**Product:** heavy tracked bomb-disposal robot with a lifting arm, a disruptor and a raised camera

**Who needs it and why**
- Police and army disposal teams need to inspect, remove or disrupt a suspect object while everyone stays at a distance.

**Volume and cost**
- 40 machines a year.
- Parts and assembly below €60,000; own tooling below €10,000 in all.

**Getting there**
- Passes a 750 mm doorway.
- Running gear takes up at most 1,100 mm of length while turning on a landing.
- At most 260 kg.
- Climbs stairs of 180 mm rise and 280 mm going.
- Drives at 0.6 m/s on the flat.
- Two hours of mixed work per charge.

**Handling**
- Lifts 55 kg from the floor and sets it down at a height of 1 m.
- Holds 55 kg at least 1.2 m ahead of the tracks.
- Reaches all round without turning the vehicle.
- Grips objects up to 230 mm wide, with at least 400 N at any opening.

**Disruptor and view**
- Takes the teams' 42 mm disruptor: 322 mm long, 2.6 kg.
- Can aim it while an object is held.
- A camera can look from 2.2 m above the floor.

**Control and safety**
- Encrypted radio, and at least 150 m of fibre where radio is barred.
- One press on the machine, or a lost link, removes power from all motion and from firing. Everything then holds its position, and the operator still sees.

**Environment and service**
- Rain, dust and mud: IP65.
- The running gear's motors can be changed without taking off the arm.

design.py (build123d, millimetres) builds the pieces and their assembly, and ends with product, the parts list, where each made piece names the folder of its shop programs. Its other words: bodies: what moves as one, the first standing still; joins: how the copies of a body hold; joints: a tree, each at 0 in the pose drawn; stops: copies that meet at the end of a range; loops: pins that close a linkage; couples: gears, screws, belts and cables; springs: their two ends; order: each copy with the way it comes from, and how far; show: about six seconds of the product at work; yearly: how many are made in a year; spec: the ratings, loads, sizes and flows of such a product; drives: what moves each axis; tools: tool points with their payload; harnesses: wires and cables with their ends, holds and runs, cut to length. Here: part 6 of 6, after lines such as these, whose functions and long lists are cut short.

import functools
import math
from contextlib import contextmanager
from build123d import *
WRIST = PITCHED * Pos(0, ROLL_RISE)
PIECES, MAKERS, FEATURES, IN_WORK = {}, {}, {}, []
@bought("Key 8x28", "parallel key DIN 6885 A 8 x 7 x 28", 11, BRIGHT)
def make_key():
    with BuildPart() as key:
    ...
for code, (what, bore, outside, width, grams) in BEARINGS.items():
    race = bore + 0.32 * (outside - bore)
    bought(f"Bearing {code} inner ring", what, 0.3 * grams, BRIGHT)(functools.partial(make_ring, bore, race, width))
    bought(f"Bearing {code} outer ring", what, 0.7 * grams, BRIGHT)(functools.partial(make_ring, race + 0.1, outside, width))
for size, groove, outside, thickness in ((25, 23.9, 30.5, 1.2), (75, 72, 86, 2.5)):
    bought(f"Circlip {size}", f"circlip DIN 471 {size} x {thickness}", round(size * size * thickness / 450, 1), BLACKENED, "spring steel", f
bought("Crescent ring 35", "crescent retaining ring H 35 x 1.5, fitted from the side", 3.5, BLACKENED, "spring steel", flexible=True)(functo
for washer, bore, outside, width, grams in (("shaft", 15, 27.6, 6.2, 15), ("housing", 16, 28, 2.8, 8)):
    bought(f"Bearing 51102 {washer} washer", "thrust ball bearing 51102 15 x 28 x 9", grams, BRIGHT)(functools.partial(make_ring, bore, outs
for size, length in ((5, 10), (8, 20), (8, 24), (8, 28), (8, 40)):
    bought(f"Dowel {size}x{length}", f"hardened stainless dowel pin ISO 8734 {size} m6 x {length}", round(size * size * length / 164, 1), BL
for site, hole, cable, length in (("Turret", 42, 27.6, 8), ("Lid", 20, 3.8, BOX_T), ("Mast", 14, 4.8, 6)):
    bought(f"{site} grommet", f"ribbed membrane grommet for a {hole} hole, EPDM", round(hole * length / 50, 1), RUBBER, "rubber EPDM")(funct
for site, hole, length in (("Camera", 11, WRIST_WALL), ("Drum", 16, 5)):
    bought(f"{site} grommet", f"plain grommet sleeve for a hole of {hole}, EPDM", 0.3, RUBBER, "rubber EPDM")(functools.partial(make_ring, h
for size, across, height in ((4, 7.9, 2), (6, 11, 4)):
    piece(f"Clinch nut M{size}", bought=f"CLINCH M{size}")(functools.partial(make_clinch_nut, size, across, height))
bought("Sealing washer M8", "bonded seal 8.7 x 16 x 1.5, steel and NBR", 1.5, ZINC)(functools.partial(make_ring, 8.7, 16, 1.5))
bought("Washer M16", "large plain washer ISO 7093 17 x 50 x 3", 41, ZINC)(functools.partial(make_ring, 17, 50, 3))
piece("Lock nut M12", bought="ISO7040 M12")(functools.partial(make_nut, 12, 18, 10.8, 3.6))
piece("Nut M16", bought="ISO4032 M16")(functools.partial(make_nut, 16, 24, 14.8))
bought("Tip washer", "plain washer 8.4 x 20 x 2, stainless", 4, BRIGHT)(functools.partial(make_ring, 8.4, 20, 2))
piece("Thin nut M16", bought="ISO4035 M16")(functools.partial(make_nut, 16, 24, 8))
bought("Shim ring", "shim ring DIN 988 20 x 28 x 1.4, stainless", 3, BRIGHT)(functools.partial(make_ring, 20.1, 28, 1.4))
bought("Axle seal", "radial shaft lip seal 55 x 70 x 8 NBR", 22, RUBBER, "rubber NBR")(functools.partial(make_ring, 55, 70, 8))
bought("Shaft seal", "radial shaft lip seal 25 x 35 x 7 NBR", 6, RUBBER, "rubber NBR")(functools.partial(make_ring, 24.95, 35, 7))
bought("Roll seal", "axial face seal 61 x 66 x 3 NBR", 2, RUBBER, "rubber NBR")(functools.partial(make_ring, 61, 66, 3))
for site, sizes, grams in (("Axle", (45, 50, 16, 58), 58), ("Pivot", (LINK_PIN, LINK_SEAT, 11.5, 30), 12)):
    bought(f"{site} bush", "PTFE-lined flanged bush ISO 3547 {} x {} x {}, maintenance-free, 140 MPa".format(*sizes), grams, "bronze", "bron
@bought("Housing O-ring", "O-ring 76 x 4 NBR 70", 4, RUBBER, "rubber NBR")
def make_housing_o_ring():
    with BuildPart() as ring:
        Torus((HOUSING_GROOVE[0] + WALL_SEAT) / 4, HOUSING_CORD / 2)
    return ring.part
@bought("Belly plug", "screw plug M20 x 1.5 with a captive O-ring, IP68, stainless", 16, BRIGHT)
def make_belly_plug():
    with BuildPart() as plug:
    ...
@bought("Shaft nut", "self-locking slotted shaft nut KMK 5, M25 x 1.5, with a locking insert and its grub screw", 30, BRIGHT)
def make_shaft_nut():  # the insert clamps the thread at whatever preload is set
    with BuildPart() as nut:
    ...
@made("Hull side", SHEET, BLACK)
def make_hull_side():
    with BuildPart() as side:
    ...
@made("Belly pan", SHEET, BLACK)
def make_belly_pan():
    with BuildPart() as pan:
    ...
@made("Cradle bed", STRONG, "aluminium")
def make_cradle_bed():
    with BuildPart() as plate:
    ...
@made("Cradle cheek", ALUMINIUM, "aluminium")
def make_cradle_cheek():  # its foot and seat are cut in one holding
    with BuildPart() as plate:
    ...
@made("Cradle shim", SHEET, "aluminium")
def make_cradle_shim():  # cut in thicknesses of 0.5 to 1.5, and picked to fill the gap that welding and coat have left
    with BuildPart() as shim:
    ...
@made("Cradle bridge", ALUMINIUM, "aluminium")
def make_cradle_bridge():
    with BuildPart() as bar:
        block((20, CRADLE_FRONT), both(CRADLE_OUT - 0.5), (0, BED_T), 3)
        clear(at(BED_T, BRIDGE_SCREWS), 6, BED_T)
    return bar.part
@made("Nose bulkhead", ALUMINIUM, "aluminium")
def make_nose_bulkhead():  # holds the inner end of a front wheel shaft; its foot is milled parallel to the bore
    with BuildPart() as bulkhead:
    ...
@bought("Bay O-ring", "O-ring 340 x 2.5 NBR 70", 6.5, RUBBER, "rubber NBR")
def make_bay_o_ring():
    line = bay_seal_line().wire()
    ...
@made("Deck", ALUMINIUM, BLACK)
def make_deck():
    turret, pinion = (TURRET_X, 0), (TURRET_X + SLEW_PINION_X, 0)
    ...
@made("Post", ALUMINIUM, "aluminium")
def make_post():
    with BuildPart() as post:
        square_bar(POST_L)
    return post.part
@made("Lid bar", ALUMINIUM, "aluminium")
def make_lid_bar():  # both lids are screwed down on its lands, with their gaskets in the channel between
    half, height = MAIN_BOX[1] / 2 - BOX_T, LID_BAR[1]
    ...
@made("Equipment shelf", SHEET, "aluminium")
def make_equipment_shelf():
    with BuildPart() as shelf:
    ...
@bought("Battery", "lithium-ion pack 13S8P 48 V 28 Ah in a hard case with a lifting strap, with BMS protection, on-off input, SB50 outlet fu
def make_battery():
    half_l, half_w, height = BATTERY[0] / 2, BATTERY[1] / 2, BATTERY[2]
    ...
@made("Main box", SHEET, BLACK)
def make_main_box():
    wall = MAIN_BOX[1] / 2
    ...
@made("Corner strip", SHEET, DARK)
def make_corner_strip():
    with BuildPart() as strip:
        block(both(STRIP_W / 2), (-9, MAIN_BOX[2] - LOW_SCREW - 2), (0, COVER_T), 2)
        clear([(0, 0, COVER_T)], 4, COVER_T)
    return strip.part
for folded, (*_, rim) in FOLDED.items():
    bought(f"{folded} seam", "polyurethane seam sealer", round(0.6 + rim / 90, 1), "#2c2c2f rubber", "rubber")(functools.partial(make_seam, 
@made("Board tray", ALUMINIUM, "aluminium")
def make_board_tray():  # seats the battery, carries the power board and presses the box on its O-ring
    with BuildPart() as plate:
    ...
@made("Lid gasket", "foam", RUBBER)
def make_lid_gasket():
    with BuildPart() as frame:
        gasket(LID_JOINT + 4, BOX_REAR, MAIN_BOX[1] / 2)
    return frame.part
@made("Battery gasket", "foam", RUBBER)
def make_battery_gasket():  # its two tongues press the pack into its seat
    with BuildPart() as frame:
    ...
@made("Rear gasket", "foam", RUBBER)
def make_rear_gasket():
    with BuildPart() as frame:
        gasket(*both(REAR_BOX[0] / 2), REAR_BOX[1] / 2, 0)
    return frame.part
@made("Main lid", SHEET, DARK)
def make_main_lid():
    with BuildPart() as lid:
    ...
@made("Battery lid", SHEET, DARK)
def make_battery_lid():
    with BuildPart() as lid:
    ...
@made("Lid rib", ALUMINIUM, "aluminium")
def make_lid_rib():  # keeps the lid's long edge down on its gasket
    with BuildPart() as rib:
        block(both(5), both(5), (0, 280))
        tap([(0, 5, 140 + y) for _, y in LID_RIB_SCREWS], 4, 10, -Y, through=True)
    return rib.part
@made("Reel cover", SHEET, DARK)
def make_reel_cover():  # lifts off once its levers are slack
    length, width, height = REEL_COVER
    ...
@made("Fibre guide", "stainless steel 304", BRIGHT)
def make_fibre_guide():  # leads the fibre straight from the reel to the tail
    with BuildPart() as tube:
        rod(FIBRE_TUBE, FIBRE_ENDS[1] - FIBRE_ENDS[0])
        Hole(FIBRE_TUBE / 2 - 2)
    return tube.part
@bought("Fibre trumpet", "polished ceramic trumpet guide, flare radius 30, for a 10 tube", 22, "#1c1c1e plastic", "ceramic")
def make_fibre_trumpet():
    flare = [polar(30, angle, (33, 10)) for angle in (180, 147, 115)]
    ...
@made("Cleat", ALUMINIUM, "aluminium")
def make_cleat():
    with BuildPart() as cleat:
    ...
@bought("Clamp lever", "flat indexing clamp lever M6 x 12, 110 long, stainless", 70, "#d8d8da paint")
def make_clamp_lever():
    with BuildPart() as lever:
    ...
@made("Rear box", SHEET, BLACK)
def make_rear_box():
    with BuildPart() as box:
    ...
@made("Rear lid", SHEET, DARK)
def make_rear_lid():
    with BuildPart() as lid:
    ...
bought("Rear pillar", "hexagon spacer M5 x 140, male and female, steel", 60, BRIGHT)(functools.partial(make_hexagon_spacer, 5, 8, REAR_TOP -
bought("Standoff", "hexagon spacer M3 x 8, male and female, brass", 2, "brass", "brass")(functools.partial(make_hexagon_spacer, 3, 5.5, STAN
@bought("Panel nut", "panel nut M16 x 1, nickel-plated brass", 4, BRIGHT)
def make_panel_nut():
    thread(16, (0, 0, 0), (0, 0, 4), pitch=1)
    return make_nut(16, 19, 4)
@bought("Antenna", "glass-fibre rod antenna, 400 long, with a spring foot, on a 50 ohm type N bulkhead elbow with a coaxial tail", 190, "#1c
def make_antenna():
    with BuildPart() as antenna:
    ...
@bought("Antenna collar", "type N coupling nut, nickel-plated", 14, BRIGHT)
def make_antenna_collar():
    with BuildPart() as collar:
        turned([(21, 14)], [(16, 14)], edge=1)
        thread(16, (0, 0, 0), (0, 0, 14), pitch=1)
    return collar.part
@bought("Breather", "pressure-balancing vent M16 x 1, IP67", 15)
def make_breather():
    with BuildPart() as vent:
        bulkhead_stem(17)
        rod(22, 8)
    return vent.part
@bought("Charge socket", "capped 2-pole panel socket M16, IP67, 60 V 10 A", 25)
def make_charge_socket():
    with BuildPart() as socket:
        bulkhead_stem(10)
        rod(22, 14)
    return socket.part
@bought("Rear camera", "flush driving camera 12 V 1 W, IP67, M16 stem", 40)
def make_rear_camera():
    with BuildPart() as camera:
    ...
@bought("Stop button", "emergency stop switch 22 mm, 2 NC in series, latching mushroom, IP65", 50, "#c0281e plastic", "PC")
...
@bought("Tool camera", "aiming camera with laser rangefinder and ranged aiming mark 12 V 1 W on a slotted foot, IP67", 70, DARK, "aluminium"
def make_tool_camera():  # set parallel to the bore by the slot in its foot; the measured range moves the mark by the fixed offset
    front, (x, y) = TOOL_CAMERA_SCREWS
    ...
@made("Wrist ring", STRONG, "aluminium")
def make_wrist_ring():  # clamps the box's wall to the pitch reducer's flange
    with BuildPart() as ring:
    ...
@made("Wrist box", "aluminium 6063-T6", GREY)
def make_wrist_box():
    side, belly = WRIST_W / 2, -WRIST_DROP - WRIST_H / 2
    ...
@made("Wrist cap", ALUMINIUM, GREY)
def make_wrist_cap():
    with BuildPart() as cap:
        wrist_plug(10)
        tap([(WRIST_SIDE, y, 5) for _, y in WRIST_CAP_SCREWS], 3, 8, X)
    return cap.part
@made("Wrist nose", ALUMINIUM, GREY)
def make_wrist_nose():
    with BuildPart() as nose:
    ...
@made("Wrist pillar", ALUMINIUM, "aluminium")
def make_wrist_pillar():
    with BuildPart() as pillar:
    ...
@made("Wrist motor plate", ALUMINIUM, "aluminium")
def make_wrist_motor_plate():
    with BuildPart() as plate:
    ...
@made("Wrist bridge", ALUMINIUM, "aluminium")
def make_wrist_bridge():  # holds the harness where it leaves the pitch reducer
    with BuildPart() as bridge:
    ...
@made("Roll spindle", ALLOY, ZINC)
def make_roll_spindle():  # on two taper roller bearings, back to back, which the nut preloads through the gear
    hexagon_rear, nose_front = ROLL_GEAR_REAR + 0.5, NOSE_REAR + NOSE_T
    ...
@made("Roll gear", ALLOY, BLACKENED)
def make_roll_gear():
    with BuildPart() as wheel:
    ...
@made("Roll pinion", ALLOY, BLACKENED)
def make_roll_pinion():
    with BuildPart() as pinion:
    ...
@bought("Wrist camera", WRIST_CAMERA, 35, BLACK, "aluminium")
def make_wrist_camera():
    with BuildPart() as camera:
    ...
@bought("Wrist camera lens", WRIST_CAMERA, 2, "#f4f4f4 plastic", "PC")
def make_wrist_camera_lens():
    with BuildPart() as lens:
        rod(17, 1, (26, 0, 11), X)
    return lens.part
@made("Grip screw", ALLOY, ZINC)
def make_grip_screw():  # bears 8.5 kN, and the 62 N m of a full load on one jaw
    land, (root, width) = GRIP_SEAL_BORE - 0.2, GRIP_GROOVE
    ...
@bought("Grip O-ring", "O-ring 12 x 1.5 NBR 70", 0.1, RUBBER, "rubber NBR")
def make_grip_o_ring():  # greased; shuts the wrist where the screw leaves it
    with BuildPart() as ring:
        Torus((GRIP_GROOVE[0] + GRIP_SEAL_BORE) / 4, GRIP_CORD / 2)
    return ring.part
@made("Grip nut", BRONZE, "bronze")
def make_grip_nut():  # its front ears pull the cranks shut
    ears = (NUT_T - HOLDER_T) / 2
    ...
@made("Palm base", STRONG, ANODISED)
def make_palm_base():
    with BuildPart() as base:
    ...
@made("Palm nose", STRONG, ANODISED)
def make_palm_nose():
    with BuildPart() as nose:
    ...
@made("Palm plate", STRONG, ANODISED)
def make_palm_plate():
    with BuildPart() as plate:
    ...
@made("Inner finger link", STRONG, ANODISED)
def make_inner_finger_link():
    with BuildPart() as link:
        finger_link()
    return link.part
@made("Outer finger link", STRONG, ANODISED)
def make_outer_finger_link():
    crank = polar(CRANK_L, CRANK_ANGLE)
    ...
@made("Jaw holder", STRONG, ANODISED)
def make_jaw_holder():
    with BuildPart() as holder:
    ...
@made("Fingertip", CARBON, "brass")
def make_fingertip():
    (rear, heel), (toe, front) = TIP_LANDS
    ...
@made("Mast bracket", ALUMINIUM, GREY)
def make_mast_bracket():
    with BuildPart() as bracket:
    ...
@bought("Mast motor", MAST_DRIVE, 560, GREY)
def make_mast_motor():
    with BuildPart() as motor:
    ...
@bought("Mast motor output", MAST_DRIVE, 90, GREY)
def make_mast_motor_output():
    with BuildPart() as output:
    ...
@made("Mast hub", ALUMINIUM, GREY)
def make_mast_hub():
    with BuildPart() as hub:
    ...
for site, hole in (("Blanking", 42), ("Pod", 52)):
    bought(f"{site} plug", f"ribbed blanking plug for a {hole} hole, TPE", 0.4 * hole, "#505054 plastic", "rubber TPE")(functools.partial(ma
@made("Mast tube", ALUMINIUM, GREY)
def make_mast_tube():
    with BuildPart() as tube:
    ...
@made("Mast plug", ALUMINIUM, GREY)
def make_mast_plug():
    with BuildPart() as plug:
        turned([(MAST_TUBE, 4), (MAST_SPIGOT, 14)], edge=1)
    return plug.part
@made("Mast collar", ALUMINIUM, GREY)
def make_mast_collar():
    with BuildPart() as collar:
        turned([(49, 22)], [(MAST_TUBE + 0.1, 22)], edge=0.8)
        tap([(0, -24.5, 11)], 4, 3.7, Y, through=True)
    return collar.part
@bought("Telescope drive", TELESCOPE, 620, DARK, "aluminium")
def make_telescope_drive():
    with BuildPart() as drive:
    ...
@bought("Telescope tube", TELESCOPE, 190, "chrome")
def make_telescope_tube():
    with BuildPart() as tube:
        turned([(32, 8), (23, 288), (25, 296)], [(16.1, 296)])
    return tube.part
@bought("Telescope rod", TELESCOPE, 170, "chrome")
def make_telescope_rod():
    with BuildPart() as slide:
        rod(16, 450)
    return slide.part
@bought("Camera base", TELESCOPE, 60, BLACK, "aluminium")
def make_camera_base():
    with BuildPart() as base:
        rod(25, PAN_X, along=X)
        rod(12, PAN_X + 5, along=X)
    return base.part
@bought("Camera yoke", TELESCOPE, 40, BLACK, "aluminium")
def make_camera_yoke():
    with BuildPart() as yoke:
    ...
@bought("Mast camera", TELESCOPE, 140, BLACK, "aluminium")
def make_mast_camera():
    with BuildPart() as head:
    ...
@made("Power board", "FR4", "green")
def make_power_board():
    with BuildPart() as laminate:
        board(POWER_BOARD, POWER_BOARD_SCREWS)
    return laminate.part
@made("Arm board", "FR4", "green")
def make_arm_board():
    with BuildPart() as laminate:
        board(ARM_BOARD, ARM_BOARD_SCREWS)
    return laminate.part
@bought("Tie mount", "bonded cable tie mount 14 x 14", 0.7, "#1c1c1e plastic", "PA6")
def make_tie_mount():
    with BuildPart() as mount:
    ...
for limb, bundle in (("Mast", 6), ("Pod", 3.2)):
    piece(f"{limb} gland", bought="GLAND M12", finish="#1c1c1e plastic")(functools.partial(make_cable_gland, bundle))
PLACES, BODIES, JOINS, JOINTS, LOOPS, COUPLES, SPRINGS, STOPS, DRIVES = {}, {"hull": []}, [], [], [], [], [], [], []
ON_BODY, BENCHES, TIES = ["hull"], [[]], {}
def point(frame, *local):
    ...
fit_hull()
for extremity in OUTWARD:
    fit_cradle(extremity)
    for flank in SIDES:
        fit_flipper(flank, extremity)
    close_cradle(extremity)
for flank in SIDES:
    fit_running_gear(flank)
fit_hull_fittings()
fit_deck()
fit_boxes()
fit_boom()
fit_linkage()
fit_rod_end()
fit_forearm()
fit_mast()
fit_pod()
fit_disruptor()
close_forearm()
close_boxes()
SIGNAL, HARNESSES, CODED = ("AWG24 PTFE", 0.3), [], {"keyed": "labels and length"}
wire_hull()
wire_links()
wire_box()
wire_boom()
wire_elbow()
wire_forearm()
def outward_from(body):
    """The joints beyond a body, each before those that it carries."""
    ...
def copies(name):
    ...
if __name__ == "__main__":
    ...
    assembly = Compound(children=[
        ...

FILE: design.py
        *copies("Bearing 6005 outer ring"),  # Bearing 6005 outer ring
        *copies("Dowel 8x20"),  # Dowel 8x20
        *copies("Flipper plate"),  # Flipper plate
        *copies("Dowel 5x10"),  # Dowel 5x10
        *copies("Wheel shaft"),  # Wheel shaft
        *copies("Circlip 25"),  # Circlip 25
        *copies("Key 8x28"),  # Key 8x28
        *copies("Root wheel"),  # Root wheel
        *copies("Root wheel rim"),  # Root wheel rim
        *copies("Sprocket hub"),  # Sprocket hub
        *copies("Button screw M5x16"),  # Button screw M5x16
        *copies("Shaft sleeve"),  # Shaft sleeve
        *copies("Flipper pin"),  # Flipper pin
        *copies("Snail cam"),  # Snail cam
        *copies("Bright button screw M8x16"),  # Bright button screw M8x16
        *copies("Tip wheel"),  # Tip wheel
        *copies("Flipper roller"),  # Flipper roller
        *copies("Flipper belt"),  # Flipper belt
        *copies("Tip axle"),  # Tip axle
        *copies("Tip washer"),  # Tip washer
        *copies("Bright button screw M8x20"),  # Bright button screw M8x20
        *copies("Flipper bush"),  # Flipper bush
        *copies("Crescent ring 35"),  # Crescent ring 35
        *copies("Cradle bridge"),  # Cradle bridge
        *copies("Button screw M6x20"),  # Button screw M6x20
        *copies("Track motor"),  # Track motor
        *copies("Track motor output"),  # Track motor output
        *copies("Frame plate"),  # Frame plate
        *copies("Frame spacer"),  # Frame spacer
        *copies("Jack block"),  # Jack block
        *copies("Jack bridge"),  # Jack bridge
        *copies("Strap post"),  # Strap post
        *copies("Frame pin"),  # Frame pin
        *copies("Return axle"),  # Return axle
        *copies("Swing arm"),  # Swing arm
        *copies("Bearing 3202 inner ring"),  # Bearing 3202 inner ring
        *copies("Bearing 3202 outer ring"),  # Bearing 3202 outer ring
        *copies("Bearing cap"),  # Bearing cap
        *copies("Button screw M3x25"),  # Button screw M3x25
        *copies("Swing bush"),  # Swing bush
        *copies("Damper body"),  # Damper body
        *copies("Damper rod"),  # Damper rod
        *copies("Suspension spring"),  # Suspension spring
        *copies("Dowel 8x24"),  # Dowel 8x24
        *copies("Cap screw M8x60"),  # Cap screw M8x60
        *copies("Tension strap"),  # Tension strap
        *copies("Button screw M8x20"),  # Button screw M8x20
        *copies("Return roller"),  # Return roller
        *copies("Bright button screw M8x10"),  # Bright button screw M8x10
        *copies("Road wheel"),  # Road wheel
        *copies("Road tyre"),  # Road tyre
        *copies("Road axle"),  # Road axle
        *copies("Bright button screw M3x8"),  # Bright button screw M3x8
        *copies("Lock nut M12"),  # Lock nut M12
        *copies("Sprocket"),  # Sprocket
        *copies("Track"),  # Track
        *copies("Button screw M5x20"),  # Button screw M5x20
        *copies("Shaft cap"),  # Shaft cap
        *copies("Bright button screw M10x16"),  # Bright button screw M10x16
        *copies("Side plate"),  # Side plate
        *copies("Bright button screw M6x12"),  # Bright button screw M6x12
        *copies("Antenna"),  # Antenna
        *copies("Antenna collar"),  # Antenna collar
        *copies("Breather"),  # Breather
        *copies("Panel nut"),  # Panel nut
        *copies("Post"),  # Post
        *copies("Equipment shelf"),  # Equipment shelf
        *copies("Sunk screw M5x16"),  # Sunk screw M5x16
        *copies("Radio"),  # Radio
        *copies("Button screw M4x8"),  # Button screw M4x8
        *copies("Computer"),  # Computer
        *copies("Tie mount"),  # Tie mount
        *copies("Deck"),  # Deck
        *copies("Slew motor"),  # Slew motor
        *copies("Slew motor shaft"),  # Slew motor shaft
        *copies("Slew pinion"),  # Slew pinion
        *copies("Set screw M5x8"),  # Set screw M5x8
        *copies("Slew housing"),  # Slew housing
        *copies("Bright cap screw M8x10"),  # Bright cap screw M8x10
        *copies("Slew bearing outer ring"),  # Slew bearing outer ring
        *copies("Slew bearing inner ring"),  # Slew bearing inner ring
        *copies("Cap screw M5x25"),  # Cap screw M5x25
        *copies("Turret spacer"),  # Turret spacer
        *copies("Pedestal"),  # Pedestal
        *copies("Near cheek"),  # Near cheek
        *copies("Far cheek"),  # Far cheek
        *copies("Sunk screw M6x25"),  # Sunk screw M6x25
        *copies("Slew gear"),  # Slew gear
        *copies("Cap screw M5x45"),  # Cap screw M5x45
        *copies("Turret grommet"),  # Turret grommet
        *copies("Cap screw M5x16"),  # Cap screw M5x16
        *copies("Slip ring"),  # Slip ring
        *copies("Slip ring rotor"),  # Slip ring rotor
        *copies("Button screw M4x10"),  # Button screw M4x10
        *copies("Sunk screw M5x20"),  # Sunk screw M5x20
        *copies("Rear box"),  # Rear box
        *copies("Rear box seam"),  # Rear box seam
        *copies("Rear camera"),  # Rear camera
        *copies("Charge socket"),  # Charge socket
        *copies("Stop button"),  # Stop button
        *copies("Ring nut"),  # Ring nut
        *copies("Fibre guide"),  # Fibre guide
        *copies("Fibre trumpet"),  # Fibre trumpet
        *copies("Rear pillar"),  # Rear pillar
        *copies("Bay O-ring"),  # Bay O-ring
        *copies("Main box"),  # Main box
        *copies("Main box seam"),  # Main box seam
        *copies("Clinch nut M6"),  # Clinch nut M6
        *copies("Clinch nut M4"),  # Clinch nut M4
        *copies("Corner strip"),  # Corner strip
        *copies("Bright button screw M4x8"),  # Bright button screw M4x8
        *copies("Button screw M5x12"),  # Button screw M5x12
        *copies("Board tray"),  # Board tray
        *copies("Key switch"),  # Key switch
        *copies("Contactor"),  # Contactor
        *copies("Standoff"),  # Standoff
        *copies("Power board"),  # Power board
        *copies("Button screw M3x6"),  # Button screw M3x6
        *copies("Lid bar"),  # Lid bar
        *copies("Battery"),  # Battery
        *copies("Drive camera"),  # Drive camera
        *copies("Drive camera window"),  # Drive camera window
        *copies("Turret back"),  # Turret back
        *copies("Sunk screw M4x16"),  # Sunk screw M4x16
        *copies("Near boom plate"),  # Near boom plate
        *copies("Shoulder bush"),  # Shoulder bush
        *copies("Shoulder drum"),  # Shoulder drum
        *copies("Drum grommet"),  # Drum grommet
        *copies("Sunk screw M6x16"),  # Sunk screw M6x16
        *copies("Shoulder encoder"),  # Shoulder encoder
        *copies("Shoulder encoder hub"),  # Shoulder encoder hub
        *copies("Button screw M4x12"),  # Button screw M4x12
        *copies("Elbow hub"),  # Elbow hub
        *copies("Boom driver"),  # Boom driver
        *copies("Button screw M5x14"),  # Button screw M5x14
        *copies("Boom spacer"),  # Boom spacer
        *copies("Far boom plate"),  # Far boom plate
        *copies("Boom pad"),  # Boom pad
        *copies("Button screw M8x25"),  # Button screw M8x25
        *copies("Pivot bush"),  # Pivot bush
        *copies("Shoulder shaft"),  # Shoulder shaft
        *copies("Shoulder cap"),  # Shoulder cap
        *copies("Button screw M3x8"),  # Button screw M3x8
        *copies("Knee pin"),  # Knee pin
        *copies("Shoulder actuator"),  # Shoulder actuator
        *copies("Shoulder actuator rod"),  # Shoulder actuator rod
        *copies("Shoulder actuator guide"),  # Shoulder actuator guide
        *copies("Shoulder actuator plug"),  # Shoulder actuator plug
        *copies("Knee spacer"),  # Knee spacer
        *copies("Upper link"),  # Upper link
        *copies("Link bush"),  # Link bush
        *copies("Lower link"),  # Lower link
        *copies("Button screw M8x16"),  # Button screw M8x16
        *copies("Shim ring"),  # Shim ring
        *copies("Upper link pin"),  # Upper link pin
        *copies("Link cap"),  # Link cap
        *copies("Button screw M3x10"),  # Button screw M3x10
        *copies("Button screw M6x12"),  # Button screw M6x12
        *copies("Link pin"),  # Link pin
        *copies("Lamp"),  # Lamp
        *copies("Lamp lens"),  # Lamp lens
        *copies("Rod end"),  # Rod end
        *copies("Thin nut M16"),  # Thin nut M16
        *copies("Actuator spacer"),  # Actuator spacer
        *copies("Actuator pin"),  # Actuator pin
        *copies("Forearm"),  # Forearm
        *copies("Mast bracket"),  # Mast bracket
        *copies("Mast gland"),  # Mast gland

        *copies("Cap screw M6x20"),  # Cap screw M6x20
        *copies("Wrist pitch motor"),  # Wrist pitch motor
        *copies("Wrist pitch motor output"),  # Wrist pitch motor output
        *copies("Bright button screw M6x20"),  # Bright button screw M6x20
        *copies("Wrist box"),  # Wrist box
        *copies("Camera grommet"),  # Camera grommet
        *copies("Wrist ring"),  # Wrist ring
        *copies("Wrist nose"),  # Wrist nose
        *copies("Bearing 32907 inner ring"),  # Bearing 32907 inner ring
        *copies("Bearing 32907 outer ring"),  # Bearing 32907 outer ring
        *copies("Roll seal"),  # Roll seal
        *copies("Roll spindle"),  # Roll spindle
        *copies("Grip screw"),  # Grip screw
        *copies("Bearing 51102 shaft washer"),  # Bearing 51102 shaft washer
        *copies("Bearing 51102 housing washer"),  # Bearing 51102 housing washer
        *copies("Grip O-ring"),  # Grip O-ring
        *copies("Palm base"),  # Palm base
        *copies("Roll gear"),  # Roll gear
        *copies("Shaft nut"),  # Shaft nut
        *copies("Wrist pillar"),  # Wrist pillar
        *copies("Cap screw M4x40"),  # Cap screw M4x40
        *copies("Wrist motor plate"),  # Wrist motor plate
        *copies("Grip motor"),  # Grip motor
        *copies("Grip motor shaft"),  # Grip motor shaft
        *copies("Roll motor"),  # Roll motor
        *copies("Roll motor shaft"),  # Roll motor shaft
        *copies("Sunk screw M4x12"),  # Sunk screw M4x12
        *copies("Roll pinion"),  # Roll pinion
        *copies("Set screw M3x4"),  # Set screw M3x4
        *copies("Cap screw M4x14"),  # Cap screw M4x14
        *copies("Grip nut"),  # Grip nut
        *copies("Outer finger link"),  # Outer finger link
        *copies("Dowel 8x40"),  # Dowel 8x40
        *copies("Dowel 8x28"),  # Dowel 8x28
        *copies("Inner finger link"),  # Inner finger link
        *copies("Jaw holder"),  # Jaw holder
        *copies("Fingertip"),  # Fingertip
        *copies("Palm nose"),  # Palm nose
        *copies("Palm plate"),  # Palm plate
        *copies("Button screw M3x12"),  # Button screw M3x12
        *copies("Wrist bridge"),  # Wrist bridge
        *copies("Sunk screw M3x12"),  # Sunk screw M3x12
        *copies("Wrist camera"),  # Wrist camera
        *copies("Wrist camera lens"),  # Wrist camera lens
        *copies("Sunk screw M3x8"),  # Sunk screw M3x8
        *copies("Wrist cap"),  # Wrist cap
        *copies("Cap screw M6x60"),  # Cap screw M6x60
        *copies("Forearm plate"),  # Forearm plate
        *copies("Elbow motor"),  # Elbow motor
        *copies("Elbow motor output"),  # Elbow motor output
        *copies("Elbow slip ring"),  # Elbow slip ring
        *copies("Elbow slip ring rotor"),  # Elbow slip ring rotor
        *copies("Arm board"),  # Arm board
        *copies("Cap screw M8x100"),  # Cap screw M8x100
        *copies("Mast motor"),  # Mast motor
        *copies("Mast motor output"),  # Mast motor output
        *copies("Mast grommet"),  # Mast grommet
        *copies("Mast hub"),  # Mast hub
        *copies("Mast tube"),  # Mast tube
        *copies("Mast plug"),  # Mast plug
        *copies("Mast collar"),  # Mast collar
        *copies("Cap screw M4x5"),  # Cap screw M4x5
        *copies("Telescope drive"),  # Telescope drive
        *copies("Telescope rod"),  # Telescope rod
        *copies("Telescope tube"),  # Telescope tube
        *copies("Camera base"),  # Camera base
        *copies("Camera yoke"),  # Camera yoke
        *copies("Mast camera"),  # Mast camera
        *copies("Sunk screw M4x10"),  # Sunk screw M4x10
        *copies("Cap screw M4x10"),  # Cap screw M4x10
        *copies("Blanking plug"),  # Blanking plug
        *copies("Pod plate"),  # Pod plate
        *copies("Pitch motor"),  # Pitch motor
        *copies("Pitch motor output"),  # Pitch motor output
        *copies("Pod slip ring"),  # Pod slip ring
        *copies("Pod slip ring rotor"),  # Pod slip ring rotor
        *copies("Pod"),  # Pod
        *copies("Firing unit"),  # Firing unit
        *copies("Pod gland"),  # Pod gland
        *copies("Pod plug"),  # Pod plug
        *copies("Tool camera"),  # Tool camera
        *copies("Pod cover"),  # Pod cover
        *copies("Button screw M4x14"),  # Button screw M4x14
        *copies("Recoil buffer"),  # Recoil buffer
        *copies("Recoil carriage"),  # Recoil carriage
        *copies("Recoil spring"),  # Recoil spring
        *copies("Tool clamp"),  # Tool clamp
        *copies("Disruptor"),  # Disruptor
        *copies("Cap screw M6x22"),  # Cap screw M6x22
        *copies("Forearm cover"),  # Forearm cover
        *copies("Rear lid"),  # Rear lid
        *copies("Rear lid seam"),  # Rear lid seam
        *copies("Rear gasket"),  # Rear gasket
        *copies("Battery lid"),  # Battery lid
        *copies("Battery gasket"),  # Battery gasket
        *copies("Lid rib"),  # Lid rib
        *copies("Main lid"),  # Main lid
        *copies("Lid gasket"),  # Lid gasket
        *copies("Lid grommet"),  # Lid grommet
        *copies("Cleat"),  # Cleat
        *copies("Clamp lever"),  # Clamp lever
        *copies("Fibre reel"),  # Fibre reel
        *copies("Reel cover"),  # Reel cover
        *copies("Reel cover seam"),  # Reel cover seam
    ])

product = {
    "name": "Heavy tracked EOD robot",
    "yearly": 40,
    "pieces": {name: PIECES[name] for name in PLACES},
    "bodies": BODIES,
    "joins": JOINS,
    "joints": outward_from("hull"),
    "stops": STOPS,
    "loops": LOOPS,
    "couples": COUPLES,
    "springs": SPRINGS,
    "drives": DRIVES,
    # A full load is lifted ahead, with the front flippers on the ground, and drawn in before the turret swings.
    "tools": [{"on": "Fingertip-1", "at": point(WRIST, 460, 0), "payload_kg": 55}],
    "harnesses": HARNESSES,
    "order": BENCHES[0],
    "show": [
        {"move": {"front flippers": -53, "rear flippers": -45, "left rear wheel": 360, "right rear wheel": 360, "mast fold": 70, "camera tilt": -95}, "seconds": 1.5},
        {"move": {"turret": 15, "shoulder": 92, "elbow": 20, "wrist pitch": 15, "jaws": 18, "mast slide": 300, "pod pitch": 40}, "seconds": 2},
        {"move": {"wrist roll": 90, "jaws": 0, "camera pan": 45}, "seconds": 1},
        {"move": {"turret": -40, "shoulder": 25, "elbow": 50, "wrist pitch": -15}, "seconds": 2},
    ],
    "spec": {"grams": 200000, "volts": 48, "ip": 65, "loads": [{"on": "Fingertip-2", "newtons": 540, "way": [0, 0, -1]}]},
}
